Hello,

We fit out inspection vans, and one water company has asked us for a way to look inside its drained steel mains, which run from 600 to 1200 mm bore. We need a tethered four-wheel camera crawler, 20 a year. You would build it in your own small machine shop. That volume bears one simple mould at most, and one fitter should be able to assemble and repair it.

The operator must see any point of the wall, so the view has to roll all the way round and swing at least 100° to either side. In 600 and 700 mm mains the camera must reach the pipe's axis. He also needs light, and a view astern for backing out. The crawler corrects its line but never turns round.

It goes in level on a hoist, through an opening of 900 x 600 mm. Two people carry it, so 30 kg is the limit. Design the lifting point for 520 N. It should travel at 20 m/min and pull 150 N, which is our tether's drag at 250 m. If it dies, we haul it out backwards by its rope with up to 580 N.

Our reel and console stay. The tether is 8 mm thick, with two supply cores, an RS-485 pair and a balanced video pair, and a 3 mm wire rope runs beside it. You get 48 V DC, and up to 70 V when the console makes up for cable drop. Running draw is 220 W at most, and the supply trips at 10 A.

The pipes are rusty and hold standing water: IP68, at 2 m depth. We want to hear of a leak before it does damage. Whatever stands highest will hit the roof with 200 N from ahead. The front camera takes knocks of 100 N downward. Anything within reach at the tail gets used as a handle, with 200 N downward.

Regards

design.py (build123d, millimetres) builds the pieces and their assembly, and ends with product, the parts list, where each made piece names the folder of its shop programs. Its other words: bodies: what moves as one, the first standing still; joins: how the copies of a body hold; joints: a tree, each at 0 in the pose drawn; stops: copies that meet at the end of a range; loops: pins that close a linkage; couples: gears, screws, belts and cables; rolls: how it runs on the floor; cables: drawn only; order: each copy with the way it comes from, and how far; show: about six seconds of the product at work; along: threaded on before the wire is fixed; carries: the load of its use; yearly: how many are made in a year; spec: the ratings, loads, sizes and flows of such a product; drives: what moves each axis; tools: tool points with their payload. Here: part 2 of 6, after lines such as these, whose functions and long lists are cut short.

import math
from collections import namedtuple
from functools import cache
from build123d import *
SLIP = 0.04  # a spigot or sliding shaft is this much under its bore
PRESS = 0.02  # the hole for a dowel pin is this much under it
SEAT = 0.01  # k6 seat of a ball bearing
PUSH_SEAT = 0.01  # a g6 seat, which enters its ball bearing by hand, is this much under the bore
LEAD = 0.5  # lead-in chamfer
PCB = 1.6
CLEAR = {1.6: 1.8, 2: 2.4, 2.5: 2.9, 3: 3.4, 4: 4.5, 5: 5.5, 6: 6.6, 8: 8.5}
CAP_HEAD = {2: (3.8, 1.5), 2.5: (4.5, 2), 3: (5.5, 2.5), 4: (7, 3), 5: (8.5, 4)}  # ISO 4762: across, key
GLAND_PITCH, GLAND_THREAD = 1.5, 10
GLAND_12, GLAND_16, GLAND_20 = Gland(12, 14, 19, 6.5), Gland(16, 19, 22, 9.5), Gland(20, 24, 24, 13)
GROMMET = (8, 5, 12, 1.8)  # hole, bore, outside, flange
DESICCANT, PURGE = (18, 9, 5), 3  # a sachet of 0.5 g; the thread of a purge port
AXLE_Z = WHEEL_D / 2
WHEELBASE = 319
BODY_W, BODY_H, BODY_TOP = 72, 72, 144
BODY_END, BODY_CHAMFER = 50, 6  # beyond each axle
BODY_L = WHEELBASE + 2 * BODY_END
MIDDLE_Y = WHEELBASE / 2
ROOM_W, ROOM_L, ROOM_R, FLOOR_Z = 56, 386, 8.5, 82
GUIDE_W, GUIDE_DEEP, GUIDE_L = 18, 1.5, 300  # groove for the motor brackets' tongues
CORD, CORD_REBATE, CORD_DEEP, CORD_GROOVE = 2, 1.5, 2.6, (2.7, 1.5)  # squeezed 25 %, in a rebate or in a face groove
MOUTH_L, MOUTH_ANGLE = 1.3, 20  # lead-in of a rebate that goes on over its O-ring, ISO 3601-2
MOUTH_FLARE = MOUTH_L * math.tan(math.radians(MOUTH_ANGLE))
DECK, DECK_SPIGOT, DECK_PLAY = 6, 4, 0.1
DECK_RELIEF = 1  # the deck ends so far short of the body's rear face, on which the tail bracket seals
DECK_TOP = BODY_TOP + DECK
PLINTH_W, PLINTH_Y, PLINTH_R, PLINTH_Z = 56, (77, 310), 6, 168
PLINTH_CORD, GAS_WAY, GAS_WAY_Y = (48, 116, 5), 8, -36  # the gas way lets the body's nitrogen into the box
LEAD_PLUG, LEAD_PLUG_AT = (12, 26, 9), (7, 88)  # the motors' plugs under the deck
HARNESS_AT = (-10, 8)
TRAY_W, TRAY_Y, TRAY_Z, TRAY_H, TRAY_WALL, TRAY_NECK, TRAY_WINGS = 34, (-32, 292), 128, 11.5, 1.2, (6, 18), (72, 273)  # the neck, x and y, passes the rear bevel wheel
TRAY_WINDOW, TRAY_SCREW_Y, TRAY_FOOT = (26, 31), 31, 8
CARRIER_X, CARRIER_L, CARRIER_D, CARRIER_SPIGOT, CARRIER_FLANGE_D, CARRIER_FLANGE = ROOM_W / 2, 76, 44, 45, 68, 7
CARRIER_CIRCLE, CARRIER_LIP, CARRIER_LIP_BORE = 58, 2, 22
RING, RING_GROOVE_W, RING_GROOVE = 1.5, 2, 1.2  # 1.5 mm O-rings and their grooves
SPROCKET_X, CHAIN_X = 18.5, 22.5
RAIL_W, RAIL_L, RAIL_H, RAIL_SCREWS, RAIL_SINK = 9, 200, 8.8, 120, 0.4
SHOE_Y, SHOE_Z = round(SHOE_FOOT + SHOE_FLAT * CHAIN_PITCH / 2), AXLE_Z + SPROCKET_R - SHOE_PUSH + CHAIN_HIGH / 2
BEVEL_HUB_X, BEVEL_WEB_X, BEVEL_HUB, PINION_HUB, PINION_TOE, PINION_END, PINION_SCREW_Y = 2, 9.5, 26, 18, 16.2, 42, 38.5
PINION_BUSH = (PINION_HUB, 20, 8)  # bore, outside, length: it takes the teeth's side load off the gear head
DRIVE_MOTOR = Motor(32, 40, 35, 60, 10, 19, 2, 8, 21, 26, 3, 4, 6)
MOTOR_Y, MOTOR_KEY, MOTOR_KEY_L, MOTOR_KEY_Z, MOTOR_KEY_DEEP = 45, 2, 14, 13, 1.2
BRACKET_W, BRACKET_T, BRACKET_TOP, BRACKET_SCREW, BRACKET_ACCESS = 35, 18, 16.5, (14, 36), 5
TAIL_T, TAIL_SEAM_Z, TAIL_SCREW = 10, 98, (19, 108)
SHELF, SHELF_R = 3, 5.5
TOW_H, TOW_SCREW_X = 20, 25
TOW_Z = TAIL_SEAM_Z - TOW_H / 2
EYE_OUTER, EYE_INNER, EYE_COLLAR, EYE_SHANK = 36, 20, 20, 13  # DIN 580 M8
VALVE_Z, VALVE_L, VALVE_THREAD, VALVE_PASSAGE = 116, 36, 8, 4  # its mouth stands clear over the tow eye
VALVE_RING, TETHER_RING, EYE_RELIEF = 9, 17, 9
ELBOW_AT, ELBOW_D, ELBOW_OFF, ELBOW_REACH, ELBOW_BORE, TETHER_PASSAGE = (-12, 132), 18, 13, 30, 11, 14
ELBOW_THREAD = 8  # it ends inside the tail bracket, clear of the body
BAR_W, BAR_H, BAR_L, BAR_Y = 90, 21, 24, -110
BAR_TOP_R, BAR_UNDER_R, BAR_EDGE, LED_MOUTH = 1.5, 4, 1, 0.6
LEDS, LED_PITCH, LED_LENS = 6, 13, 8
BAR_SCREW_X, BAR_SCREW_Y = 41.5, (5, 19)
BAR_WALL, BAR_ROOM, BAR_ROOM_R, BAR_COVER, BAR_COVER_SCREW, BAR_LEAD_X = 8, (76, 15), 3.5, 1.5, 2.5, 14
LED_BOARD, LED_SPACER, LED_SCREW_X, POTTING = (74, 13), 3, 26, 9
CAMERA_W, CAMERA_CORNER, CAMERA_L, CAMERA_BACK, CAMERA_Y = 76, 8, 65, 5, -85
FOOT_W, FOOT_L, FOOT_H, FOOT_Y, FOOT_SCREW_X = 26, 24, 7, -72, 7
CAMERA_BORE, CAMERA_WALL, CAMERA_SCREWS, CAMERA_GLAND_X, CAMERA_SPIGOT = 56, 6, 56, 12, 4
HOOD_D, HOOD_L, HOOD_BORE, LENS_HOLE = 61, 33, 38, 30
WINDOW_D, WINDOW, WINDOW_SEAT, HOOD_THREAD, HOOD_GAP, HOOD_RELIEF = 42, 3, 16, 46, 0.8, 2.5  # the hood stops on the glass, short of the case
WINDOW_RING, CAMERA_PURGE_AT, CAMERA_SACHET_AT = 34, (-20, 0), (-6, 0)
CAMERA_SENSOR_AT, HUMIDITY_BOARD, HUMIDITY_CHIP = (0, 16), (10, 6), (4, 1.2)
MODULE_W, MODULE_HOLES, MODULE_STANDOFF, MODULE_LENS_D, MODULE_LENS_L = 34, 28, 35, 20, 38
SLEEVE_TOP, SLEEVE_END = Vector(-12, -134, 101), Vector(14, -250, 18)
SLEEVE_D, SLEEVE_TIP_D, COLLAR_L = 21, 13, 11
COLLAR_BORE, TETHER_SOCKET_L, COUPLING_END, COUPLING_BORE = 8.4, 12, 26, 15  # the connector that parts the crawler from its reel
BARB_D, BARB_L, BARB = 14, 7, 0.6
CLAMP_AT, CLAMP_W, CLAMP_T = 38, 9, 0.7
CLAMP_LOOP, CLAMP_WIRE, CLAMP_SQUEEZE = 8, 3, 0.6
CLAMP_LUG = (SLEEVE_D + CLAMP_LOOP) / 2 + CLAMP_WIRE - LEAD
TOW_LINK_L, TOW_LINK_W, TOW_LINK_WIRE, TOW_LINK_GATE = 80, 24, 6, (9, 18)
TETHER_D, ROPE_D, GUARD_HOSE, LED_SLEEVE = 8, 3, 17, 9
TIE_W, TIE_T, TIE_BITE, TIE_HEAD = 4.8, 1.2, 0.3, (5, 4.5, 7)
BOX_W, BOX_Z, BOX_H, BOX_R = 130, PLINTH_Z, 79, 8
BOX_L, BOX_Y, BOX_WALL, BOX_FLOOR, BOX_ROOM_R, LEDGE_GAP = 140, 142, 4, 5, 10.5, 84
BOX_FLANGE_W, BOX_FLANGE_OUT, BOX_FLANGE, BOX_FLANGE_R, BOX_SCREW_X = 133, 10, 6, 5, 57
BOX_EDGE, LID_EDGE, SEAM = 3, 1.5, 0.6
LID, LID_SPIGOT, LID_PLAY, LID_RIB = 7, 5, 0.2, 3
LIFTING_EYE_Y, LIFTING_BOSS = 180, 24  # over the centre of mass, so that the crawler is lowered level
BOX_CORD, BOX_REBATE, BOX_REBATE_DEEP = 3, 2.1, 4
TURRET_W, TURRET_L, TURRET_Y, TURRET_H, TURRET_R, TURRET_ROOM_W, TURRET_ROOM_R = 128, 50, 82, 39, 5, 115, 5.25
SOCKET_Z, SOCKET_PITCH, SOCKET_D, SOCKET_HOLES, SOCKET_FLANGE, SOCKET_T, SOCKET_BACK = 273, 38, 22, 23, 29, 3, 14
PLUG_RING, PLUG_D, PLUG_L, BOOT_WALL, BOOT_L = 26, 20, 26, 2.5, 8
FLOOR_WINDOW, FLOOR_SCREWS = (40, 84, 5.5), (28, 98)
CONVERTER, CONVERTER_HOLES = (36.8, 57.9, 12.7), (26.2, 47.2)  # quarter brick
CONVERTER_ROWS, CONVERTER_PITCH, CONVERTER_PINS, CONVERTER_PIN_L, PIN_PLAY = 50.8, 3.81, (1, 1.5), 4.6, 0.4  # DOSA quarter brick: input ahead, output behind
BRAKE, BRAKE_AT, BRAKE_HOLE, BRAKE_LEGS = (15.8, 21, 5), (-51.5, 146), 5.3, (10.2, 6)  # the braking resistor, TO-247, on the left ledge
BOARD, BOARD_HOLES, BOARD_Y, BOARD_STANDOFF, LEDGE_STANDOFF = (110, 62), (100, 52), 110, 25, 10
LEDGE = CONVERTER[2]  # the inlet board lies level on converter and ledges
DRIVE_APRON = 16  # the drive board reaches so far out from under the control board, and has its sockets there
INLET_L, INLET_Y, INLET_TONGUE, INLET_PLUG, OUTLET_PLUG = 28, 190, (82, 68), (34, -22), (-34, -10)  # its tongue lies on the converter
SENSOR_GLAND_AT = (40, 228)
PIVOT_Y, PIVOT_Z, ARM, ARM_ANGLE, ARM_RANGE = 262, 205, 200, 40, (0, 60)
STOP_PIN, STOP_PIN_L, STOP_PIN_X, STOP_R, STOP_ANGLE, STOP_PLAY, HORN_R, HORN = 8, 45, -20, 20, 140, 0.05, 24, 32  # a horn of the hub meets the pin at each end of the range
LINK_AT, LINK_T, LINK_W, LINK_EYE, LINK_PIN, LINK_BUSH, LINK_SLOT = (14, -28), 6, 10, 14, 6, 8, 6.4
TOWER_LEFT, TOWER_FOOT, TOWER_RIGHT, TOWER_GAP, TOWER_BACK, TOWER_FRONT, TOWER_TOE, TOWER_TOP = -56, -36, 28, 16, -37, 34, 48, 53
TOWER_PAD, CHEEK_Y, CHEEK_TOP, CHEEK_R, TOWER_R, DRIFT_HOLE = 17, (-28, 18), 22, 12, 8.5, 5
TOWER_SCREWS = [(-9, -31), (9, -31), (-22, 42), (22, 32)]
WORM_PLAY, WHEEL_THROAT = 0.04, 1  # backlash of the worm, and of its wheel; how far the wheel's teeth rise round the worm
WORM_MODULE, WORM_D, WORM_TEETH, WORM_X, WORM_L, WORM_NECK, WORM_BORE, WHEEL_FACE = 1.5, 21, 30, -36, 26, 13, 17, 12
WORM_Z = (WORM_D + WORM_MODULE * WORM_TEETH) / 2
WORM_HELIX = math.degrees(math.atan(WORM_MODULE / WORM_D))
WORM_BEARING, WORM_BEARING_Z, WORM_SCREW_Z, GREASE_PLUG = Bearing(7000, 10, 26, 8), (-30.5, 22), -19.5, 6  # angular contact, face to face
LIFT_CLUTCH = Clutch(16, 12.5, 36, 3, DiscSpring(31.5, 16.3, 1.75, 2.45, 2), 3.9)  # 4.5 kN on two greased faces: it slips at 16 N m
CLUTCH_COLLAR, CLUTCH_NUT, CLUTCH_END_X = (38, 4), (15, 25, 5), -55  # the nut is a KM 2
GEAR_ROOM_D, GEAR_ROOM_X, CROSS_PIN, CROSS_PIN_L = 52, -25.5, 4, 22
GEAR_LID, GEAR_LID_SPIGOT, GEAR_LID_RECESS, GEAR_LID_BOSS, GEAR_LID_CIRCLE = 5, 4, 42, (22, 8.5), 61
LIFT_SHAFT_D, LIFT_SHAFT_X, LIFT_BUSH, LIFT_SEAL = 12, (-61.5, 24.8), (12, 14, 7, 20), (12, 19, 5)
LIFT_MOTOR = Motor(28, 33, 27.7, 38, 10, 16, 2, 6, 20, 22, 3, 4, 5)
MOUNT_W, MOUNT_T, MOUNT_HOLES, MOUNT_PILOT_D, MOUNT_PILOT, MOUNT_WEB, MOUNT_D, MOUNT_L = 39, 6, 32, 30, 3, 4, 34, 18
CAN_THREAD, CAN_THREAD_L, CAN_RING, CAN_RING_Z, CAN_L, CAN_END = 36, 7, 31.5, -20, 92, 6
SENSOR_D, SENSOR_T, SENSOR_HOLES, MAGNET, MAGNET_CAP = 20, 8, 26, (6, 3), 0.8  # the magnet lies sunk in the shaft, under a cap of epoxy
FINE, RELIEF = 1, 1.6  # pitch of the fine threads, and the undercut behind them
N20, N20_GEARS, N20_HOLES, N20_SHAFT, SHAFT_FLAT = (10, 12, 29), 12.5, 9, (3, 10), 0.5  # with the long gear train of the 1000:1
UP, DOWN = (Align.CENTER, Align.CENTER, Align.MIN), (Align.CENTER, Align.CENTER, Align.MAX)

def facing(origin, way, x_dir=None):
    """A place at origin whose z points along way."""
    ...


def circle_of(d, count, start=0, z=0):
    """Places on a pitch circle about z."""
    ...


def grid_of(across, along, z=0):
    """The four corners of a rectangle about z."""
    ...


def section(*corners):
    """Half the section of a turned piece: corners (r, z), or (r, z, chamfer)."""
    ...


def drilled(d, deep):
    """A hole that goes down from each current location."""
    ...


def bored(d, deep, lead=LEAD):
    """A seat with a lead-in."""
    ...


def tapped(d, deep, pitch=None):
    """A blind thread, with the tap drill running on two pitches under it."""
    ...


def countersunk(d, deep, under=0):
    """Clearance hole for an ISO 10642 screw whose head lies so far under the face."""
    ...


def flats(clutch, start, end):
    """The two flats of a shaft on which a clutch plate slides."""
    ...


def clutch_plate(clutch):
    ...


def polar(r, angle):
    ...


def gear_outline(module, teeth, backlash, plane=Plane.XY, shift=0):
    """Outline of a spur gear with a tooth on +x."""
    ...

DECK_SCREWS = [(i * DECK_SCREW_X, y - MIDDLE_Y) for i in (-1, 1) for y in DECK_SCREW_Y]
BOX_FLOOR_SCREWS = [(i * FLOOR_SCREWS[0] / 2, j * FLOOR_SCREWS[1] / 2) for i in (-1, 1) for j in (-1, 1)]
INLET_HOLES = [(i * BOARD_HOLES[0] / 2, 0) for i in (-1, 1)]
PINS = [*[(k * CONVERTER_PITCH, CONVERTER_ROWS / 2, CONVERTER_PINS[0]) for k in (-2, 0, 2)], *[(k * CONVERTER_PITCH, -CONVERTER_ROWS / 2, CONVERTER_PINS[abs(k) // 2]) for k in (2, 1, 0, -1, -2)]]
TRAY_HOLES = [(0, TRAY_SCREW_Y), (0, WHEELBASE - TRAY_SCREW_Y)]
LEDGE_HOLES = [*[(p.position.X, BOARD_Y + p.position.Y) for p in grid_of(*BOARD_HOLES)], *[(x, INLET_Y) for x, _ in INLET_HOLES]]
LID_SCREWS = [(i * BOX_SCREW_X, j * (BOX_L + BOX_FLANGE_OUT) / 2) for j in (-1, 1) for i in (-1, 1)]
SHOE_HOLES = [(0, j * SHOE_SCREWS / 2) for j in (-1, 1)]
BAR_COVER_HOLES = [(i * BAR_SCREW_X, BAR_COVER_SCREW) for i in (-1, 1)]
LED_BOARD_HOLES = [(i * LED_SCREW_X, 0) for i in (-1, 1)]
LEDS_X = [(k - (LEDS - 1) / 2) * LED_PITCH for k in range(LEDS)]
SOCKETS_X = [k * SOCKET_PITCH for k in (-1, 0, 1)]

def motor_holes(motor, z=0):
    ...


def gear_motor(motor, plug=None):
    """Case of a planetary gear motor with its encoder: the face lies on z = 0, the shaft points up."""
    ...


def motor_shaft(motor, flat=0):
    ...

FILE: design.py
def make_motor_bracket():
    """z = 0 is the motor's face and y is up. The play of its two screws sets the mesh."""
    floor = FLOOR_Z - AXLE_Z
    with BuildPart() as bracket:
        with BuildSketch():
            with Locations((0, floor)):
                Rectangle(BRACKET_W, BRACKET_TOP - floor, align=(Align.CENTER, Align.MIN))
                Rectangle(GUIDE_W - 0.1, GUIDE_DEEP - 0.3, align=(Align.CENTER, Align.MAX))
        extrude(amount=BRACKET_T)
        with Locations(facing((0, 0, 0), (0, 0, -1))):
            bored(DRIVE_MOTOR.boss_d, BRACKET_T)
        with Locations((0, 0, BRACKET_T)):
            bored(PINION_BUSH[1], PINION_BUSH[2], 0.3)
        with Locations(*motor_holes(DRIVE_MOTOR, BRACKET_T)):
            drilled(CLEAR[3], BRACKET_T)
        with Locations(*[facing((i * BRACKET_SCREW[0], BRACKET_TOP, MOTOR_Y - BRACKET_SCREW[1]), (0, 1, 0)) for i in (-1, 1)]):
            drilled(CLEAR[4], BRACKET_TOP - floor)
        with Locations(facing((0, BRACKET_TOP, MOTOR_Y - PINION_SCREW_Y), (0, 1, 0))):
            drilled(BRACKET_ACCESS, BRACKET_TOP)  # for the pinion's set screw
        with Locations(facing((0, BRACKET_TOP, MOTOR_Y - TRAY_SCREW_Y), (0, 1, 0))):
            drilled(3, BRACKET_TOP)  # tapped for the lead tray
    return bracket.part


# ================================================================ body and deck
def make_body():
    """The origin lies midway between the axles."""
    top, floor, rear = BODY_TOP - AXLE_Z, FLOOR_Z - AXLE_Z, -BODY_L / 2
    on_tail = lambda x, z: facing((x, rear, z - AXLE_Z), (0, -1, 0))
    with BuildPart() as body:
        with Locations((0, 0, top)):
            Box(BODY_W, BODY_L, BODY_H, align=DOWN)
        chamfer(body.edges().filter_by(Axis.X).group_by(Axis.Z)[0], BODY_CHAMFER)
        with BuildSketch(Plane.XY.offset(floor)):
            RectangleRounded(ROOM_W, ROOM_L, ROOM_R)
        extrude(amount=BODY_H, mode=Mode.SUBTRACT)
        with BuildSketch(Plane.XY.offset(floor)):
            SlotOverall(GUIDE_L, GUIDE_W, rotation=90)
        extrude(amount=-GUIDE_DEEP, mode=Mode.SUBTRACT)
        with BuildSketch(Plane.XY.offset(top)):
            RectangleRounded(ROOM_W + 2 * CORD_REBATE, ROOM_L + 2 * CORD_REBATE, ROOM_R + CORD_REBATE)
        extrude(amount=-CORD_DEEP, mode=Mode.SUBTRACT)
        with Locations(*[(x, y, top) for x, y in DECK_SCREWS]):
            tapped(4, 7.5)
        with Locations(*grid_of(2 * BRACKET_SCREW[0], WHEELBASE - 2 * BRACKET_SCREW[1], floor)):
            tapped(4, 6.6)
        with Locations(*grid_of(2 * CHAIN_X, RAIL_SCREWS, floor)):
            tapped(3, 6.4)
        with Locations(*[facing((i * BODY_W / 2, j * MIDDLE_Y, 0), (i, 0, 0)) for i in (-1, 1) for j in (-1, 1)]):
            bored(CARRIER_SPIGOT, BODY_W / 4, 1)
            with Locations(*circle_of(CARRIER_CIRCLE, 4, 45)):
                drilled(5, BODY_W / 4)  # the screws go in with thread sealant
        with Locations(*[on_tail(i * x, z) for i in (-1, 1) for x, z in (TAIL_SCREW, (TOW_SCREW_X, TOW_Z))]):
            tapped(6, 11.6)
        with Locations(on_tail(0, TOW_Z)):
            drilled(EYE_RELIEF, EYE_SHANK - TAIL_T + 1)
        for (x, z), d in (((0, VALVE_Z), VALVE_PASSAGE), (ELBOW_AT, TETHER_PASSAGE)):
            with Locations(on_tail(x, z)):
                drilled(d, BODY_END / 2)
    return body.part


def make_deck():
    """The origin lies on the body's top, midway between the axles."""
    plinth, (wide, long, corner), (groove, deep) = PLINTH_Z - BODY_TOP, PLINTH_CORD, CORD_GROOVE
    under_box = Plane((0, BOX_Y - MIDDLE_Y, plinth))
    with BuildPart() as deck:
        with Locations((0, DECK_RELIEF / 2)):
            Box(BODY_W, BODY_L - DECK_RELIEF, DECK, align=UP)
        with BuildSketch():
            RectangleRounded(ROOM_W - 2 * DECK_PLAY, ROOM_L - 2 * DECK_PLAY, ROOM_R - DECK_PLAY)
        extrude(amount=-DECK_SPIGOT)
        chamfer(deck.faces().sort_by(Axis.Z)[0].edges(), 1)
        with BuildSketch():
            with Locations((0, PLINTH_Y[0] - MIDDLE_Y)):
                RectangleRounded(PLINTH_W, PLINTH_Y[1] - PLINTH_Y[0], PLINTH_R, align=(Align.CENTER, Align.MIN))
        extrude(amount=plinth)
        with BuildSketch(under_box):
            RectangleRounded(wide + groove, long + groove, corner + groove / 2)
            RectangleRounded(wide - groove, long - groove, corner - groove / 2, mode=Mode.SUBTRACT)
        extrude(amount=-deep, mode=Mode.SUBTRACT)
        with Locations(*[(x, y, DECK) for x, y in DECK_SCREWS]):
            drilled(CLEAR[4], DECK)
        with Locations(under_box):
            with Locations(*BOX_FLOOR_SCREWS):
                tapped(5, 12.5)
            with Locations(*grid_of(*CONVERTER_HOLES)):
                tapped(3, 8.5)
            with Locations((0, GAS_WAY_Y)):
                drilled(GAS_WAY, plinth + DECK_SPIGOT)
        with Locations(*[(x, PIVOT_Y + y - MIDDLE_Y, plinth) for x, y in TOWER_SCREWS]):
            tapped(5, 14.5)
        with Locations((HARNESS_AT[0], HARNESS_AT[1] - MIDDLE_Y, DECK)):
            drilled(GLAND_20.thread, DECK + DECK_SPIGOT)
        with Locations(*[(i * CHAIN_X, SHOE_Y + y - MIDDLE_Y, DECK) for i in (-1, 1) for _, y in SHOE_HOLES]):
            drilled(5, DECK + DECK_SPIGOT)
        with Locations(*[facing((i * LEAD_PLUG_AT[0], LEAD_PLUG_AT[1] - MIDDLE_Y, -DECK_SPIGOT), (0, 0, -1)) for i in (-1, 1)]):
            tapped(3, 6.2)
    return deck.part


def cord_seal(wide, long, corner, cord):
    """A spliced O-ring cord that lies round a spigot of these sizes."""
    with BuildPart() as seal:
        with BuildSketch(mode=Mode.PRIVATE) as path:
            RectangleRounded(wide + cord, long + cord, corner + cord / 2)
        with BuildSketch(Plane(((wide + cord) / 2, 0, 0), z_dir=(0, 1, 0))):
            Circle(cord / 2)
        sweep(path=path.wire())
    return seal.part


def make_deck_cord():
    return cord_seal(ROOM_W - 0.6, ROOM_L - 0.6, ROOM_R - 0.3, CORD)


def make_plinth_cord():
    wide, long, corner = PLINTH_CORD
    return cord_seal(wide - CORD, long - CORD, corner - CORD / 2, CORD)


def make_lead_tray():
    """A trough over the motors that keeps every lead off chains and gears; its wings roof the chains' upper runs. z = 0 is its underside."""
    half, (rear, front), (neck, shoulder) = TRAY_W / 2, TRAY_Y, TRAY_NECK
    foot = TRAY_Z - AXLE_Z - BRACKET_TOP
    with BuildPart() as tray:
        with Locations((0, TRAY_WINGS[0], TRAY_H)):
            Box(ROOM_W - 1, TRAY_WINGS[1] - TRAY_WINGS[0], TRAY_WALL, align=(Align.CENTER, Align.MIN, Align.MAX))
        for inset, mode in ((0, Mode.ADD), (TRAY_WALL, Mode.SUBTRACT)):
            with BuildSketch(Plane.XY.offset(inset)):
                with BuildLine():
                    Polyline((inset - half, rear), (neck - inset, rear), (neck - inset, shoulder + inset), (half - inset, shoulder + inset), (half - inset, front - inset), (inset - half, front - inset), close=True)
                make_face()
            extrude(amount=TRAY_H, mode=mode)
        with Locations(*TRAY_HOLES):
            Cylinder(TRAY_FOOT / 2, foot, align=DOWN)
            Cylinder(CLEAR[3] / 2, TRAY_H, mode=Mode.SUBTRACT)
        with Locations((0, MIDDLE_Y, TRAY_WALL)):
            Box(*TRAY_WINDOW, TRAY_WALL, align=DOWN, mode=Mode.SUBTRACT)  # the motors' leads come up here
            with Locations(*grid_of(2 * BRACKET_SCREW[0], WHEELBASE - 2 * BRACKET_SCREW[1], 2)):
                drilled(CAP_HEAD[4][0] + 1.5, TRAY_H)
    return tray.part


def plug_pair(wide, long, high):
    """A plug in its socket, with the seam between them"""
    with BuildPart() as pair:
        Box(wide, long, high, align=UP)
        chamfer(pair.edges().filter_by(Axis.Y), LEAD)
        with Locations((0, -long / 4, high)):
            Box(wide, LEAD, LEAD, align=DOWN, mode=Mode.SUBTRACT)
    return pair.part


def make_motor_plug():
    with BuildPart() as plug:
        add(plug_pair(*LEAD_PLUG))
        with Locations((0, 0, LEAD_PLUG[2])):
            drilled(CLEAR[3], LEAD_PLUG[2])
    return plug.part


# ================================================================ tail
def make_tail_bracket():
    """The origin lies on the body's rear face, level with the deck."""
    end, step = BAR_Y + BODY_END, BAR_Y + BAR_L + BODY_END
    on_face = lambda x, z: facing((x, -TAIL_T, z - DECK_TOP), (0, -1, 0))
    with BuildPart() as bracket:
        with BuildSketch() as shelf:
            Rectangle(BODY_W, -end, align=(Align.CENTER, Align.MAX))
            with Locations((0, step)):
                Rectangle(BAR_W, BAR_L, align=(Align.CENTER, Align.MAX))
            fillet([v for v in shelf.vertices() if abs(v.Y - step) < 0.1 and abs(v.X) < BAR_W / 2 - 1], SHELF_R)
            fillet([v for v in shelf.vertices() if abs(v.X) > BAR_W / 2 - 1], 2)
        extrude(amount=-SHELF)
        Box(BODY_W, TAIL_T, DECK_TOP - TAIL_SEAM_Z, align=(Align.CENTER, Align.MAX, Align.MAX))
        with Locations(*[(i * BAR_SCREW_X, end + y) for i in (-1, 1) for y in BAR_SCREW_Y]):
            drilled(CLEAR[3], SHELF)
        with Locations(*[(i * FOOT_SCREW_X, FOOT_Y + BODY_END) for i in (-1, 1)]):
            drilled(CLEAR[4], SHELF)
        with Locations(*[on_face(i * TAIL_SCREW[0], TAIL_SCREW[1]) for i in (-1, 1)]):
            drilled(CLEAR[6], TAIL_T)
        for (x, z), d, ring in (((0, VALVE_Z), VALVE_THREAD, VALVE_RING), (ELBOW_AT, GLAND_16.thread, TETHER_RING)):
            with Locations(facing((x, 0, z - DECK_TOP), (0, 1, 0))):
                drilled(d, TAIL_T)
                drilled(ring + 2 * RING, RING_GROOVE)
    return bracket.part


def make_tow_block():
    with BuildPart() as block:
        Box(BODY_W, TOW_H - 0.6, TAIL_T, align=UP)
        chamfer(block.faces().sort_by(Axis.Z)[-1].edges(), LEAD)
        with Locations((0, 0, TAIL_T)):
            drilled(8, TAIL_T)
            with Locations((-TOW_SCREW_X, 0), (TOW_SCREW_X, 0)):
                drilled(CLEAR[6], TAIL_T)
    return block.part


def bar_outline():
    """y is down."""
    with BuildSketch() as outline:
        Rectangle(BAR_W, BAR_H)
        fillet(outline.vertices().group_by(Axis.Y)[0], BAR_TOP_R)
        fillet(outline.vertices().group_by(Axis.Y)[-1], BAR_UNDER_R)
    return outline.sketch


def make_led_housing():
    """z runs forward from the lit face, y is down."""
    with BuildPart() as housing:
        extrude(bar_outline(), amount=BAR_L)
        fillet(housing.faces().sort_by(Axis.Z)[0].edges(), BAR_EDGE)
        with BuildSketch(Plane.XY.offset(BAR_WALL)):
            RectangleRounded(*BAR_ROOM, BAR_ROOM_R)
        extrude(amount=BAR_L, mode=Mode.SUBTRACT)
        with Locations(*[facing((x, 0, 0), (0, 0, -1)) for x in LEDS_X]):
            bored(LED_LENS, BAR_WALL, LED_MOUTH)
        with Locations(*[(x, y, BAR_WALL) for x, y in LED_BOARD_HOLES]):
            tapped(2, 4.2)
        with Locations(*[(x, y, BAR_L) for x, y in BAR_COVER_HOLES]):
            tapped(3, 5.5)
        with Locations(*[facing((i * BAR_SCREW_X, -BAR_H / 2, z), (0, -1, 0)) for i in (-1, 1) for z in BAR_SCREW_Y]):
            tapped(3, 6)
    return housing.part


def make_led_cover():
    with BuildPart() as cover:
        with BuildSketch():
            add(bar_outline())
            with Locations((BAR_LEAD_X, 0)):
                Circle(GROMMET[0] / 2, mode=Mode.SUBTRACT)
            with Locations(*BAR_COVER_HOLES):
                Circle(CLEAR[3] / 2, mode=Mode.SUBTRACT)
        extrude(amount=BAR_COVER)
    return cover.part


def make_potting():
    """Poured on the LED board's back, round its screws and its lead: it seals the bar."""
    with BuildPart() as potting:
        with BuildSketch():
            RectangleRounded(*BAR_ROOM, BAR_ROOM_R)
            with Locations((BAR_LEAD_X, 0)):
                Circle(GROMMET[1] / 2, mode=Mode.SUBTRACT)
        extrude(amount=POTTING)
        with Locations(*LED_BOARD_HOLES):
            Cylinder(CAP_HEAD[2][0] / 2, 2, align=UP, mode=Mode.SUBTRACT)
    return potting.part


def bare_board(outline, holes, d):
    with BuildPart() as board:
        with BuildSketch():
            add(outline)
            with Locations(*holes):
                Circle(d / 2, mode=Mode.SUBTRACT)
        extrude(amount=PCB)
    return board.part


def make_led_board():
    with BuildSketch() as outline:
        RectangleRounded(*LED_BOARD, 3)
    return bare_board(outline.sketch, LED_BOARD_HOLES, 2.2)


def make_led_lens():
    with BuildPart() as lens:
        with BuildSketch(Plane.XZ):
            with BuildLine():
                r = (LED_LENS - 0.1) / 2
                Polyline((r, 0), (r, -BAR_WALL + 1), (0, -BAR_WALL + 1), (0, 2))
                TangentArc((0, 2), (r, 0), tangent=(1, 0))
            make_face()
        revolve(axis=Axis.Z)
    return lens.part


def camera_outline():
    with BuildSketch() as outline:
        Rectangle(CAMERA_W, CAMERA_W)
        chamfer(outline.vertices(), CAMERA_CORNER)
        fillet(outline.vertices(), 5)
    return outline.sketch


def make_camera_case():
    """z runs forward from the face that looks astern, y is down. The window lies on the threaded nose, where the water presses it onto its O-ring."""
    nose, thread, groove, (wide, deep) = WINDOW_SEAT + HOOD_GAP, HOOD_THREAD / 2, WINDOW_RING / 2, CORD_GROOVE
    rebate = CAMERA_BORE / 2 + CORD_REBATE
    with BuildPart() as case:
        extrude(camera_outline(), amount=CAMERA_L)
        revolve(section((0, -nose), (groove, -nose), (groove, deep - nose), (groove + wide, deep - nose), (groove + wide, -nose), (thread, -nose, 0.7), (thread, -HOOD_RELIEF), (thread - FINE, -HOOD_RELIEF),
                        (thread - FINE, 0), (0, 0)), Axis.Z)
        with Locations((0, 0, CAMERA_L)):
            drilled(CAMERA_BORE, CAMERA_L - CAMERA_WALL)
            drilled(2 * rebate, CORD_DEEP)
            Cone(rebate, rebate + MOUTH_FLARE, MOUTH_L, align=DOWN, mode=Mode.SUBTRACT)
            drilled(LENS_HOLE, CAMERA_L + nose)
            with Locations(*grid_of(CAMERA_SCREWS, CAMERA_SCREWS)):
                tapped(4, 8.5)
        with Locations(*[facing((i * FOOT_SCREW_X, CAMERA_W / 2, FOOT_Y - CAMERA_Y), (0, 1, 0)) for i in (-1, 1)]):
            tapped(4, 7)
    return case.part


def make_camera_back():
    with BuildPart() as back:
        extrude(camera_outline(), amount=CAMERA_BACK)
        Cylinder((CAMERA_BORE - 0.1) / 2, CAMERA_SPIGOT, align=DOWN)
        chamfer(back.faces().sort_by(Axis.Z)[0].edges(), 1)
        with Locations(*grid_of(CAMERA_SCREWS, CAMERA_SCREWS, CAMERA_BACK)):
            drilled(CLEAR[4], CAMERA_BACK)
        with Locations((CAMERA_GLAND_X, 0, CAMERA_BACK)):
            drilled(GLAND_16.thread, CAMERA_BACK + CAMERA_SPIGOT)
        with Locations((*CAMERA_PURGE_AT, CAMERA_BACK)):
            drilled(PURGE, CAMERA_BACK + CAMERA_SPIGOT)
        with Locations(*[p * Rot(180, 0, 0) for p in grid_of(MODULE_HOLES, MODULE_HOLES, -CAMERA_SPIGOT)]):
            tapped(3, 6)
    return back.part


def make_camera_foot():
    with BuildPart() as foot:
        with BuildSketch():
            RectangleRounded(FOOT_W, FOOT_L, 2)
            with Locations((-FOOT_SCREW_X, 0), (FOOT_SCREW_X, 0)):
                Circle(CLEAR[4] / 2, mode=Mode.SUBTRACT)
        extrude(amount=FOOT_H)
    return foot.part


def make_lens_hood():
    """z runs astern. It screws onto the case's nose and clamps the window there."""
    return bezel(HOOD_D, HOOD_THREAD, HOOD_BORE, 0, WINDOW_SEAT, WINDOW_D, WINDOW_SEAT + WINDOW, HOOD_L - WINDOW_SEAT - WINDOW)


def make_desiccant():
    with BuildPart() as sachet:
        Box(*DESICCANT, align=UP)
        chamfer(sachet.faces().sort_by(Axis.Z)[-1].edges(), 1.5)
    return sachet.part


def make_humidity_sensor():
    """Bonded down by its board; the chip on top stands in the room's air."""
    with BuildPart() as sensor:
        Box(*HUMIDITY_BOARD, PCB, align=UP)
        with Locations((0, 0, PCB)):
            Box(HUMIDITY_CHIP[0], HUMIDITY_CHIP[0], HUMIDITY_CHIP[1], align=UP)
    return sensor.part

def make_rear_camera():
    """Board camera; z runs toward its lens."""
    with BuildPart() as camera:
        with BuildSketch():
            RectangleRounded(MODULE_W, MODULE_W, 3)
            with Locations(*grid_of(MODULE_HOLES, MODULE_HOLES)):
                Circle(1.6, mode=Mode.SUBTRACT)
        extrude(amount=PCB)
        revolve(section((0, PCB), (9, PCB), (9, 14), (14, 14, 1), (14, MODULE_LENS_L - 6, 1), (MODULE_LENS_D / 2 + 1, MODULE_LENS_L - 6), (MODULE_LENS_D / 2 + 1, MODULE_LENS_L, LEAD),
                        (MODULE_LENS_D / 2 - 2, MODULE_LENS_L), (MODULE_LENS_D / 2 - 2, MODULE_LENS_L - 3), (0, MODULE_LENS_L - 3)), Axis.Z)
        with Locations((-CAMERA_GLAND_X + 2, 0, 0)):
            Box(6, 12, 5, align=DOWN)  # socket
    return camera.part


def make_rear_camera_lens():
    with BuildPart() as lens:
        with BuildSketch(Plane.XZ):
            with BuildLine():
                r = MODULE_LENS_D / 2 - 2.03
                Polyline((r, 1), (r, 0), (0, 0), (0, 3))
                TangentArc((0, 3), (r, 1), tangent=(1, 0))
            make_face()
        revolve(axis=Axis.Z)
    return lens.part


def make_eye_bolt():
    wire = (EYE_OUTER - EYE_INNER) / 2
    with BuildPart() as bolt:
        revolve(section((0, -EYE_SHANK), (4, -EYE_SHANK, 0.75), (4, 0), (EYE_COLLAR / 2, 0), (EYE_COLLAR / 2, 2.7), (2.2, 6), (0, 6)), Axis.Z)
        with Locations(Location((0, 0, EYE_OUTER / 2 + 0.2), (90, 0, 0))):
            Torus((EYE_OUTER - wire) / 2, wire / 2)
    return bolt.part


def make_fill_valve():
    with BuildPart() as valve:
        revolve(section((0, -8), (4, -8, 0.6), (4, 4), (3.5, 4), (3.5, VALVE_L - 10), (4.8, VALVE_L - 10), (4.8, VALVE_L, 1), (0, VALVE_L)), Axis.Z)
        with BuildSketch():
            RegularPolygon(5.5, 6, major_radius=False)
        extrude(amount=4)
    return valve.part


def make_elbow_gland():
    """The cable leaves along +x."""
    thread, r = GLAND_16.thread / 2, ELBOW_D / 2
    with BuildPart() as gland:
        revolve(section((0, -ELBOW_THREAD), (thread, -ELBOW_THREAD, 0.8), (thread, 0), (r, 0), (r, ELBOW_OFF + r, 2), (0, ELBOW_OFF + r)), Axis.Z)
        with BuildSketch():
            RegularPolygon(GLAND_16.flats / 2, 6, major_radius=False)
        extrude(amount=4)
        with Locations(facing((0, 0, ELBOW_OFF), (1, 0, 0))):
            Cylinder(thread, ELBOW_REACH, align=UP)
        with BuildSketch(Plane((ELBOW_REACH - 13, 0, ELBOW_OFF), x_dir=(0, 1, 0), z_dir=(1, 0, 0))):
            RegularPolygon(GLAND_16.flats / 2, 6, major_radius=False)
        extrude(amount=10)
        with Locations(facing((ELBOW_REACH, 0, ELBOW_OFF), (1, 0, 0))):
            drilled(TETHER_D + 0.2, ELBOW_REACH)
        with Locations((0, 0, ELBOW_OFF)):
            drilled(ELBOW_BORE, ELBOW_OFF + GLAND_THREAD)
    return gland.part


# ================================================================ tether end; z runs down the sleeve
SLEEVE_L = round((SLEEVE_END - SLEEVE_TOP).length)


def make_tether_sleeve():
    with BuildPart() as sleeve:
        revolve(section((BARB_D / 2, COUPLING_END), (SLEEVE_D / 2, COUPLING_END, LEAD), (SLEEVE_D / 2, CLAMP_AT + CLAMP_W), (SLEEVE_TIP_D / 2, SLEEVE_L, 1), (TETHER_D / 2, SLEEVE_L),
                        (TETHER_D / 2, COUPLING_END + BARB_L), (BARB_D / 2, COUPLING_END + BARB_L)), Axis.Z)
    return sleeve.part


def make_tether_collar():
    """The cable nut of the tether's socket."""
    bore = COLLAR_BORE / 2
    with BuildPart() as collar:
        revolve(section((bore + 1.3, -COLLAR_L), (bore + 2.3, -COLLAR_L), (SLEEVE_D / 2, -3), (SLEEVE_D / 2, 0), (COUPLING_BORE / 2, 0), (COUPLING_BORE / 2, -4), (bore, -4), (bore, 4 - COLLAR_L)), Axis.Z)
    return collar.part


def make_tether_socket():
    bore, neck = COLLAR_BORE / 2, COUPLING_BORE / 2
    with BuildPart() as socket:
        revolve(section((bore, -4), (neck, -4), (neck, 0), (SLEEVE_D / 2, 0, LEAD), (SLEEVE_D / 2, TETHER_SOCKET_L, LEAD), (neck, TETHER_SOCKET_L), (neck, TETHER_SOCKET_L + BARB_L, LEAD), (bore, TETHER_SOCKET_L + BARB_L)), Axis.Z)
    return socket.part


def make_tether_plug():
    """On the reel's cable; the sleeve is pushed over its barb."""
    bore, neck, tail, barb = COLLAR_BORE / 2, COUPLING_BORE / 2, BARB_D / 2 + 0.2, COUPLING_END + BARB_L / 2
    with BuildPart() as plug:
        revolve(section((neck, TETHER_SOCKET_L), (SLEEVE_D / 2, TETHER_SOCKET_L, LEAD), (SLEEVE_D / 2, COUPLING_END, LEAD), (tail, COUPLING_END), (tail, barb), (tail + BARB, barb), (tail - BARB, COUPLING_END + BARB_L),
                        (bore, COUPLING_END + BARB_L), (bore, TETHER_SOCKET_L + BARB_L), (neck, TETHER_SOCKET_L + BARB_L)), Axis.Z)
    return plug.part


def make_sleeve_clamp():
    """A band that squeezes the sleeve on the tether, with its lock on +y, and a welded ring round the tow link on +x."""
    with BuildPart() as clamp:
        Cylinder(SLEEVE_D / 2 + CLAMP_T - CLAMP_SQUEEZE, CLAMP_W)
        with Locations(Location((CLAMP_LUG, 0, 0), (90, 0, 0))):
            Torus((CLAMP_LOOP + CLAMP_WIRE) / 2, CLAMP_WIRE / 2)
        with Locations(Location((2, SLEEVE_D / 2 + 4 - CLAMP_SQUEEZE / 2, 0), (0, 90, 0))):
            Cylinder(4, 14)
            with Locations((0, 0, CLAMP_T)):
                Cylinder(4 - CLAMP_T, 14, mode=Mode.SUBTRACT)
        Cylinder(SLEEVE_D / 2 - CLAMP_SQUEEZE, CLAMP_W, mode=Mode.SUBTRACT)
    return clamp.part


def make_tow_link():
    """A quick link: its gate unscrews to let the tether go."""
    with BuildPart() as link:
        with BuildSketch(mode=Mode.PRIVATE) as path:
            SlotOverall(TOW_LINK_L - TOW_LINK_WIRE, TOW_LINK_W - TOW_LINK_WIRE)
        with BuildSketch(Plane((0, (TOW_LINK_W - TOW_LINK_WIRE) / 2, 0), z_dir=(1, 0, 0))):
            Circle(TOW_LINK_WIRE / 2)
        sweep(path=path.wire())
        with BuildSketch(Plane((-TOW_LINK_GATE[1], (TOW_LINK_W - TOW_LINK_WIRE) / 2, 0), z_dir=(1, 0, 0))):
            RegularPolygon(TOW_LINK_GATE[0] / 2, 6, major_radius=False)
        extrude(amount=TOW_LINK_GATE[1])
    return link.part


def make_rope_clip():
    """Duplex wire rope clip; the two falls run along z."""
    with BuildPart() as clip:
        with BuildSketch():
            RectangleRounded(11, 6.5, 2.5)
            SlotOverall(2 * ROPE_D + 0.6, ROPE_D + 0.4, mode=Mode.SUBTRACT)
        extrude(amount=13, both=True)
        with BuildSketch(Plane.XZ.offset(-3.25)):
            with Locations((0, -7), (0, 7)):
                RegularPolygon(3.5, 6, major_radius=False)
        extrude(amount=-3.2)
    return clip.part


def make_cable_tie(wide, long, tail):
    """Pulled into the jackets of a bundle of these sizes, with its head and what is left of its tail on +x."""
    wide, long = wide - 2 * TIE_BITE, long - 2 * TIE_BITE
    with BuildPart() as tie:
        with BuildSketch():
            RectangleRounded(long + 2 * TIE_T, wide + 2 * TIE_T, wide / 2 + TIE_T - 0.1)
            RectangleRounded(long, wide, wide / 2 - 0.1, mode=Mode.SUBTRACT)
        extrude(amount=TIE_W / 2, both=True)
        with Locations((long / 2, 0, 0)):
            Box(*TIE_HEAD, align=(Align.MIN, Align.CENTER, Align.CENTER))
            with Locations(Pos(TIE_HEAD[0] / 2, 0) * Rot(0, -25, 0)):
                Box(TIE_HEAD[0] + tail, TIE_T, TIE_W, align=(Align.MIN, Align.CENTER, Align.CENTER))
    return tie.part


# ================================================================ electronics box
BOX_ROOM = (BOX_W - 2 * BOX_WALL, BOX_L - 2 * BOX_WALL, BOX_ROOM_R)


def make_box():
    with BuildPart() as box:
        with BuildSketch():
            RectangleRounded(BOX_W, BOX_L, BOX_R)
        extrude(amount=BOX_H)
        fillet(box.faces().sort_by(Axis.Z)[0].edges(), BOX_EDGE)
        with BuildSketch(Plane.XY.offset(BOX_H)):
            RectangleRounded(BOX_FLANGE_W, BOX_L + 2 * BOX_FLANGE_OUT, BOX_FLANGE_R)
        extrude(amount=-BOX_FLANGE)
        chamfer(box.faces().sort_by(Axis.Z)[-1].edges(), SEAM)
        for wide, level in ((BOX_ROOM[0], LEDGE), (LEDGE_GAP, BOX_FLOOR)):  # the boards stand on a ledge along each side
            with BuildSketch(Plane.XY.offset(level)):
                RectangleRounded(wide, *BOX_ROOM[1:])
            extrude(amount=BOX_H, mode=Mode.SUBTRACT)
        with BuildSketch(Plane.XY.offset(BOX_H)):
            RectangleRounded(BOX_ROOM[0] + 2 * BOX_REBATE, BOX_ROOM[1] + 2 * BOX_REBATE, BOX_ROOM[2] + BOX_REBATE)
        extrude(amount=-BOX_REBATE_DEEP, mode=Mode.SUBTRACT)
        with Locations(*[(x, y, BOX_H) for x, y in LID_SCREWS[:2]]):
            drilled(CLEAR[4], BOX_FLANGE)
        with Locations(*[(x, y, BOX_H) for x, y in LID_SCREWS[2:]]):
            drilled(4, BOX_FLANGE)  # tapped, for the lift housing leaves no room at a nut
        with BuildSketch():  # window and screws lie inside the plinth's cord
            RectangleRounded(*FLOOR_WINDOW)
            with Locations(*BOX_FLOOR_SCREWS):
                Circle(CLEAR[5] / 2)
        extrude(amount=BOX_FLOOR, mode=Mode.SUBTRACT)
        with Locations(*[(x, y - BOX_Y, LEDGE) for x, y in (*LEDGE_HOLES, BRAKE_AT)]):
            tapped(3, 7)
        with Locations(facing((SENSOR_GLAND_AT[0], BOX_L / 2, SENSOR_GLAND_AT[1] - BOX_Z), (0, 1, 0))):
            drilled(GLAND_12.thread + 0.5, BOX_WALL)
    return box.part


def make_box_lid():
    """The lid, with the turret that carries the sockets."""
    rear, socket_z, eye = TURRET_Y - BOX_Y, SOCKET_Z - BOX_Z - BOX_H, (0, LIFTING_EYE_Y - BOX_Y)
    on_front = lambda x: facing((x, rear + TURRET_L, socket_z), (0, 1, 0))
    with BuildPart() as lid:
        with BuildSketch():
            RectangleRounded(BOX_FLANGE_W, BOX_L + 2 * BOX_FLANGE_OUT, BOX_FLANGE_R)
        extrude(amount=LID)
        fillet(lid.faces().sort_by(Axis.Z)[-1].edges(), LID_EDGE)
        chamfer(lid.faces().sort_by(Axis.Z)[0].edges(), SEAM)
        with BuildSketch(Plane.XY.offset(LID)):
            with Locations((0, rear)):
                RectangleRounded(TURRET_W, TURRET_L, TURRET_R + 1, align=(Align.CENTER, Align.MIN))
        extrude(amount=TURRET_H)
        fillet(lid.faces().sort_by(Axis.Z)[-1].edges(), TURRET_R)
        with BuildSketch():
            RectangleRounded(BOX_ROOM[0] - 2 * LID_PLAY, BOX_ROOM[1] - 2 * LID_PLAY, BOX_ROOM[2] - LID_PLAY)
            RectangleRounded(BOX_ROOM[0] - 2 * LID_RIB, BOX_ROOM[1] - 2 * LID_RIB, BOX_ROOM[2] - 2, mode=Mode.SUBTRACT)
        extrude(amount=-LID_SPIGOT)
        chamfer(lid.faces().sort_by(Axis.Z)[0].outer_wire().edges(), 1)
        with BuildSketch():
            with Locations((0, rear + BOX_WALL)):
                RectangleRounded(TURRET_ROOM_W, TURRET_L - 2 * BOX_WALL, TURRET_ROOM_R, align=(Align.CENTER, Align.MIN))
        extrude(amount=LID + TURRET_H - BOX_WALL, mode=Mode.SUBTRACT)
        with Locations(eye):
            Cylinder(LIFTING_BOSS / 2, LID_SPIGOT, align=DOWN)
        with Locations((*eye, LID)):
            drilled(8, LID + LID_SPIGOT)
        with Locations(*[(x, y, LID) for x, y in LID_SCREWS]):
            drilled(CLEAR[4], LID)
        with Locations(*[facing((x, rear, socket_z), (0, -1, 0)) for x in SOCKETS_X], on_front(SOCKETS_X[2]), on_front(SOCKETS_X[0])):
            drilled(SOCKET_D + 0.5, BOX_WALL)
            with Locations(*grid_of(SOCKET_HOLES, SOCKET_HOLES)):
                drilled(CLEAR[3], BOX_WALL)
    return lid.part


def make_box_cord():
    return cord_seal(BOX_ROOM[0] - 1.1, BOX_ROOM[1] - 1.1, BOX_ROOM[2] - 0.55, BOX_CORD)


def make_converter():
    with BuildPart() as brick:
        with BuildSketch():
            RectangleRounded(*CONVERTER[:2], 2)
            with Locations(*grid_of(*CONVERTER_HOLES)):
                Circle(CLEAR[3] / 2, mode=Mode.SUBTRACT)
        extrude(amount=CONVERTER[2])
        for x, y, d in PINS:
            with Locations((x, y, CONVERTER[2])):
                Cylinder(d / 2, CONVERTER_PIN_L, align=UP)
    return brick.part


def make_brake_resistor():
    """The origin lies under its screw; the sleeved legs point along -y."""
    wide, long, high = BRAKE
    with BuildPart() as resistor:
        with Locations((0, BRAKE_HOLE)):
            Box(wide, long, high, align=(Align.CENTER, Align.MAX, Align.MIN))
        with Locations(*[facing((i * BRAKE_LEGS[0] / 2, BRAKE_HOLE - long, high / 2), (0, -1, 0)) for i in (-1, 1)]):
            Cylinder(1, BRAKE_LEGS[1], align=UP)
        with Locations((0, 0, high)):
            drilled(CLEAR[3], high)
    return resistor.part


def box_board(apron):
    with BuildSketch() as outline:
        with Locations((0, apron / 2)):
            RectangleRounded(BOARD[0], BOARD[1] + apron, 3)
    return bare_board(outline.sketch, grid_of(*BOARD_HOLES), 3.2)


def make_drive_board():
    return box_board(DRIVE_APRON)


def make_control_board():
    return box_board(0)


def make_inlet_board():
    """The converter's pins are soldered into its tongue, and the converter's screws pass through it."""
    with BuildSketch() as outline:
        Rectangle(BOARD[0], INLET_L)
        with Locations((0, -INLET_L / 2)):
            Rectangle(*INLET_TONGUE, align=(Align.CENTER, Align.MAX))
        fillet(outline.vertices(), 3)
        with Locations((0, BOX_Y - INLET_Y)):
            with Locations(*grid_of(*CONVERTER_HOLES)):
                Circle(1.6, mode=Mode.SUBTRACT)
            for x, y, d in PINS:
                with Locations((x, y)):
                    Circle((d + PIN_PLAY) / 2, mode=Mode.SUBTRACT)
    return bare_board(outline.sketch, INLET_HOLES, 3.2)


def plug_keys(line):
    """The master key, and the one that tells this connector from the others."""
    return [Rot(0, 0, 90 + angle) * Pos(9, 0, 2) for angle in (0, line.key)]


def make_socket(line):
    """Flanged socket, fitted from behind; z = 0 is the wall's outer face."""
    with BuildPart() as socket:
        with BuildSketch(Plane.XY.offset(-BOX_WALL)):
            RectangleRounded(SOCKET_FLANGE, SOCKET_FLANGE, 3)
            with Locations(*grid_of(SOCKET_HOLES, SOCKET_HOLES)):
                Circle(1.5, mode=Mode.SUBTRACT)
        extrude(amount=-SOCKET_T)
        revolve(section((0, -SOCKET_BACK), (9, -SOCKET_BACK), (9, -BOX_WALL), (SOCKET_D / 2, -BOX_WALL), (SOCKET_D / 2, 11, 0.6), (9, 11), (9, 2), (0, 2)), Axis.Z)
        with Locations(*plug_keys(line)):
            Box(1.8, 1.8, 9, align=UP, mode=Mode.SUBTRACT)
    return socket.part


def make_plug(line):
    with BuildPart() as plug:
        revolve(section((0, 2), (8.9, 2), (8.9, 11), (SOCKET_D / 2, 11), (SOCKET_D / 2, 3), (PLUG_RING / 2, 3, LEAD), (PLUG_RING / 2, 15, 1), (PLUG_D / 2, 15), (PLUG_D / 2, PLUG_L, 1), (0, PLUG_L)), Axis.Z)
        with Locations(*plug_keys(line)):
            Box(1.6, 1.6, 9, align=UP)
        with Locations(*circle_of(PLUG_RING + 0.6, 18, 0, 9)):
            Cylinder(0.9, 8, mode=Mode.SUBTRACT)  # flutes of the coupling ring
    return plug.part


def make_plug_boot(line):
    r = line.cable / 2 + BOOT_WALL
    with BuildPart() as boot:
        revolve(section((0, 0), (r, 0), (r, BOOT_L, 0.6), (0, BOOT_L)), Axis.Z)
    return boot.part


# ================================================================ lift
def make_lift_housing():
    """The origin is the middle of the pivot. The gear room is packed with grease through the plug over the worm."""
    bottom = PLINTH_Z - PIVOT_Z
    pad, seat = bottom + TOWER_PAD, TOWER_FRONT + WORM_BEARING_Z[1] + WORM_BEARING.width
    with BuildPart() as housing:
        with Locations((TOWER_FOOT, TOWER_BACK, bottom)):
            Box(TOWER_RIGHT - TOWER_FOOT, TOWER_TOE - TOWER_BACK, TOWER_PAD, align=Align.MIN)
            Box(-TOWER_GAP - TOWER_FOOT, TOWER_FRONT - TOWER_BACK, TOWER_TOP - bottom, align=Align.MIN)
        with BuildSketch(Plane.YZ.offset(TOWER_FOOT)) as side:  # its overhang is rounded to clear the front wheel's cone
            with Locations((TOWER_BACK, -TOWER_FRONT)):
                Rectangle(TOWER_FRONT - TOWER_BACK, TOWER_TOP + TOWER_FRONT, align=Align.MIN)
            fillet(side.vertices().sort_by_distance((TOWER_FRONT, -TOWER_FRONT, 0))[0], TOWER_FRONT)
        extrude(amount=TOWER_LEFT - TOWER_FOOT)
        with BuildSketch(Plane.YZ.offset(TOWER_GAP)) as cheek:
            with Locations((CHEEK_Y[0], bottom)):
                Rectangle(CHEEK_Y[1] - CHEEK_Y[0], CHEEK_TOP - bottom, align=Align.MIN)
            fillet(cheek.vertices().group_by(Axis.Y)[-1], CHEEK_R)
            with Locations((TOWER_BACK, bottom)):
                Rectangle(TOWER_TOE - TOWER_BACK, TOWER_PAD, align=Align.MIN)
            fillet([v for v in cheek.vertices() if abs(v.Y - pad) < 0.1 and TOWER_BACK + 1 < v.X < TOWER_TOE - 1], TOWER_R)
        extrude(amount=TOWER_RIGHT - TOWER_GAP)
        with BuildSketch(Plane.XY.offset(bottom)):
            with Locations((0, TOWER_TOE)):
                SlotCenterToCenter(2 * (TOWER_TOE - LINK_AT[0]) + LINK_EYE, LINK_SLOT, rotation=90)
            Circle(DRIFT_HOLE / 2)  # the cross pin is driven out through it
        extrude(amount=TOWER_PAD, mode=Mode.SUBTRACT)
        with Locations(*[(x, y, pad) for x, y in TOWER_SCREWS]):
            drilled(CLEAR[5], TOWER_PAD)
        with Locations(facing((TOWER_LEFT, 0, 0), (-1, 0, 0))):
            drilled(GEAR_ROOM_D, GEAR_ROOM_X - TOWER_LEFT)
            drilled(GEAR_ROOM_D + 2 * RING_GROOVE, RING_GROOVE_W)
            drilled(LIFT_BUSH[1], -TOWER_LEFT)
            with Locations(*circle_of(GEAR_LID_CIRCLE, 4, 45)):
                tapped(3, 6)
        with Locations(facing((GEAR_ROOM_X, 0, 0), (-1, 0, 0))):
            bored(LIFT_SEAL[1], LIFT_SEAL[2] + LEAD)
        with Locations(facing((TOWER_RIGHT, 0, 0), (1, 0, 0), (0, 1, 0))):
            bored(LIFT_BUSH[1], TOWER_RIGHT, 0.3)
            with Locations((-SENSOR_HOLES / 2, 0), (SENSOR_HOLES / 2, 0)):
                tapped(3, 6.5)
            for place, pin, end in ((LINK_AT, LINK_PIN, 1 - TOWER_GAP), (polar(STOP_R, STOP_ANGLE), STOP_PIN, STOP_PIN_X)):
                with Locations(place):
                    bored(pin - PRESS, TOWER_RIGHT - end, 0.3)
                    drilled(pin - 0.2, TOWER_RIGHT - end + 1.5)
        with Locations(facing((WORM_X, TOWER_FRONT, WORM_Z), (0, 1, 0))):
            drilled(MOUNT_PILOT_D, MOUNT_PILOT)
            drilled(MOUNT_PILOT_D + 2 * RING_GROOVE, RING_GROOVE_W)
            drilled(WORM_BEARING.outside, seat)
            drilled(WORM_BEARING.outside - 6, seat + 1)
            with Locations(*grid_of(MOUNT_HOLES, MOUNT_HOLES)):
                tapped(3, 7)
        with Locations((WORM_X, -WORM_SCREW_Z, TOWER_TOP)):
            drilled(GREASE_PLUG, TOWER_TOP - WORM_Z)  # the worm's set screw is reached through it too
    return housing.part


def make_gear_lid():
    spigot, (boss, high), floor = (GEAR_ROOM_D - 0.1) / 2, GEAR_LID_BOSS, LIFT_BUSH[2] - LEAD
    with BuildPart() as lid:
        revolve(section((0, high), (boss / 2, high, 1), (boss / 2, GEAR_LID), (TOWER_FRONT, GEAR_LID, 1), (TOWER_FRONT, 0), (spigot, 0), (spigot, -GEAR_LID_SPIGOT, 1), (GEAR_LID_RECESS / 2, -GEAR_LID_SPIGOT),
                        (GEAR_LID_RECESS / 2, 0), (LIFT_BUSH[1] / 2, 0, LEAD), (LIFT_BUSH[1] / 2, floor), (0, floor)), Axis.Z)
        with Locations(*circle_of(GEAR_LID_CIRCLE, 4, 45, GEAR_LID)):
            drilled(CLEAR[3], GEAR_LID)
    return lid.part


def make_motor_sleeve():
    """z runs toward the worm; z = 0 lies on the lift housing, and the pilot holds the worm's bearings, through their shim."""
    face, end, pilot, room, land = MOUNT_PILOT - MOUNT_WEB, -MOUNT_T - MOUNT_L, (MOUNT_PILOT_D - SLIP) / 2, LIFT_MOTOR.gear_d / 2 + 0.3, (MOUNT_D - 0.1) / 2
    low, high, floor = CAN_RING_Z - RING_GROOVE_W / 2, CAN_RING_Z + RING_GROOVE_W / 2, MOUNT_D / 2 - RING_GROOVE
    with BuildPart() as sleeve:
        with BuildSketch():
            RectangleRounded(MOUNT_W, MOUNT_W, 3)
        extrude(amount=-MOUNT_T)
        revolve(section((0, end), (land, end, 1), (land, low), (floor, low), (floor, high), (land, high), (land, -MOUNT_T - CAN_THREAD_L), (CAN_THREAD / 2, -MOUNT_T - CAN_THREAD_L, 0.7), (CAN_THREAD / 2, -MOUNT_T - RELIEF),
                        (land, -MOUNT_T - RELIEF), (land, 0), (pilot, 0), (pilot, MOUNT_PILOT, 0.3), (0, MOUNT_PILOT)), Axis.Z)
        revolve(section((0, end), (room, end), (room, face), (LIFT_MOTOR.boss_d / 2, face), (LIFT_MOTOR.boss_d / 2, MOUNT_PILOT), (0, MOUNT_PILOT)), Axis.Z, mode=Mode.SUBTRACT)
        with Locations(*motor_holes(LIFT_MOTOR, MOUNT_PILOT)):
            countersunk(3, MOUNT_WEB)
        with Locations(*grid_of(MOUNT_HOLES, MOUNT_HOLES)):
            drilled(CLEAR[3], MOUNT_T)
    return sleeve.part


def make_motor_can():
    """Screws onto the motor sleeve; z = 0 is its mouth."""
    thread, relief, bore, floor = CAN_THREAD / 2, -CAN_THREAD_L - 2, MOUNT_D / 2, CAN_END - CAN_L
    with BuildPart() as can:
        revolve(section((thread, 0), (MOUNT_W / 2, 0, 0.3), (MOUNT_W / 2, -CAN_L, 2), (GLAND_12.thread / 2, -CAN_L), (GLAND_12.thread / 2, floor), (bore, floor), (bore, relief, LEAD), (thread + 0.1, relief),
                        (thread + 0.1, -CAN_THREAD_L), (thread, -CAN_THREAD_L)), Axis.Z)
    return can.part


def make_lift_motor():
    return gear_motor(LIFT_MOTOR)


def make_lift_motor_shaft():
    return motor_shaft(LIFT_MOTOR, SHAFT_FLAT)


WORM_LEAD, WORM_GAP = math.pi * WORM_MODULE, math.pi * WORM_MODULE / 2 + WORM_PLAY


def make_worm():
    """Single start, right hand; z = 0 lies over the wheel's axis. Its far journal slides into the bearing at the bottom of the housing's bore."""
    (start, front), journal = WORM_BEARING_Z, (WORM_BEARING.bore - PUSH_SEAT) / 2
    seat, tip, root, slope = (WORM_BEARING.bore + SEAT) / 2, WORM_D / 2 + WORM_MODULE, WORM_D / 2 - 1.25 * WORM_MODULE, math.tan(math.radians(20))
    gap = lambda r: WORM_GAP / 2 + (r - WORM_D / 2) * slope
    with BuildPart() as turn:
        with BuildSketch(Plane.XZ):
            with BuildLine():
                Polyline((root, -gap(root)), (tip + 0.2, -gap(tip + 0.2)), (tip + 0.2, gap(tip + 0.2)), (root, gap(root)), close=True)
            make_face()
        with BuildLine():
            Helix(WORM_LEAD, WORM_LEAD, WORM_D / 2)
        sweep(is_frenet=True)
    with BuildPart() as worm:
        revolve(section((LIFT_MOTOR.shaft_d / 2 + 0.01, start, 0.3), (seat, start, 0.3), (seat, start + WORM_BEARING.width), (WORM_NECK / 2, start + WORM_BEARING.width), (WORM_NECK / 2, -WORM_L / 2), (tip, -WORM_L / 2, 1.5),
                        (tip, WORM_L / 2, 1.5), (WORM_NECK / 2, WORM_L / 2), (WORM_NECK / 2, front), (journal, front), (journal, front + WORM_BEARING.width, 0.3), (0, front + WORM_BEARING.width),
                        (0, start + WORM_BORE + 1), (LIFT_MOTOR.shaft_d / 2 - 0.1, start + WORM_BORE + 1), (LIFT_MOTOR.shaft_d / 2 - 0.1, start + WORM_BORE), (LIFT_MOTOR.shaft_d / 2 + 0.01, start + WORM_BORE)), Axis.Z)
        for k in range(-4, 4):
            add(turn.part.moved(Pos(0, 0, k * WORM_LEAD)), mode=Mode.SUBTRACT)
        with Locations(facing((WORM_NECK / 2, 0, WORM_SCREW_Z), (1, 0, 0))):
            drilled(4, WORM_NECK / 2)
    return worm.part


def make_worm_wheel():
    """Its teeth lie about z = 0. The throat is lofted through three sections"""
    twist = math.degrees(WHEEL_FACE / 2 * math.tan(math.radians(WORM_HELIX)) / (WORM_MODULE * WORM_TEETH / 2))
    with BuildPart() as wheel:
        loft([gear_outline(WORM_MODULE, WORM_TEETH, WORM_PLAY, Plane.XY.offset(k * WHEEL_FACE / 2).rotated((0, 0, k * twist)), abs(k) * WHEEL_THROAT) for k in (-1, 0, 1)])
        with Locations((0, 0, WHEEL_FACE / 2)):
            bored(LIFT_CLUTCH.seat, WHEEL_FACE, 0.3)
    return wheel.part


COLLAR_X, CLUTCH_PLATE_X = WORM_X + WHEEL_FACE / 2, WORM_X - WHEEL_FACE / 2
CLUTCH_NUT_X = CLUTCH_PLATE_X - LIFT_CLUTCH.plate - LIFT_CLUTCH.fitted
MAGNET_X = LIFT_SHAFT_X[1] - MAGNET_CAP - MAGNET[1]


def make_lift_shaft():
    """z is the robot's x. The worm wheel is pressed against its collar, and slips there under a knock."""
    r, (start, end), seat, thread = (LIFT_SHAFT_D - SLIP) / 2, LIFT_SHAFT_X, (LIFT_CLUTCH.seat - SLIP) / 2, CLUTCH_NUT[0] / 2
    collar, back = CLUTCH_COLLAR[0] / 2, COLLAR_X + CLUTCH_COLLAR[1]
    with BuildPart() as shaft:
        revolve(section((0, start), (r, start, LEAD), (r, CLUTCH_END_X), (thread, CLUTCH_END_X, 0.6), (thread, CLUTCH_NUT_X), (thread - 0.7, CLUTCH_NUT_X), (thread - 0.7, CLUTCH_NUT_X + RELIEF), (seat, CLUTCH_NUT_X + RELIEF),
                        (seat, COLLAR_X), (collar, COLLAR_X), (collar, back, LEAD), (r, back), (r, end, 1), (MAGNET[0] / 2 + 0.05, end), (MAGNET[0] / 2 + 0.05, MAGNET_X), (0, MAGNET_X)), Axis.Z)
        flats(LIFT_CLUTCH, start, CLUTCH_PLATE_X + LEAD)
        with Locations(facing((0, LIFT_SHAFT_D / 2, 0), (0, 1, 0))):
            drilled(CROSS_PIN - PRESS, LIFT_SHAFT_D)
    return shaft.part


def make_lift_clutch_plate():
    return clutch_plate(LIFT_CLUTCH)


def make_clutch_nut():
    thread, outside, high = CLUTCH_NUT
    with BuildPart() as nut:
        revolve(section((thread / 2, 0), (outside / 2, 0, LEAD), (outside / 2, high, LEAD), (thread / 2, high)), Axis.Z)
        with PolarLocations(outside / 2, 4):
            Box(4, 4, high, align=UP, mode=Mode.SUBTRACT)
    return nut.part


def make_angle_sensor():
    with BuildPart() as sensor:
        with BuildSketch():
            SlotCenterToCenter(SENSOR_HOLES, 8)
            with Locations((-SENSOR_HOLES / 2, 0), (SENSOR_HOLES / 2, 0)):
                Circle(CLEAR[3] / 2, mode=Mode.SUBTRACT)
        extrude(amount=2.5)
        revolve(section((0, -2.5), (LIFT_BUSH[1] / 2 - 0.05, -2.5, 0.3), (LIFT_BUSH[1] / 2 - 0.05, 0), (SENSOR_D / 2, 0), (SENSOR_D / 2, SENSOR_T, 1), (0, SENSOR_T)), Axis.Z)
    return sensor.part
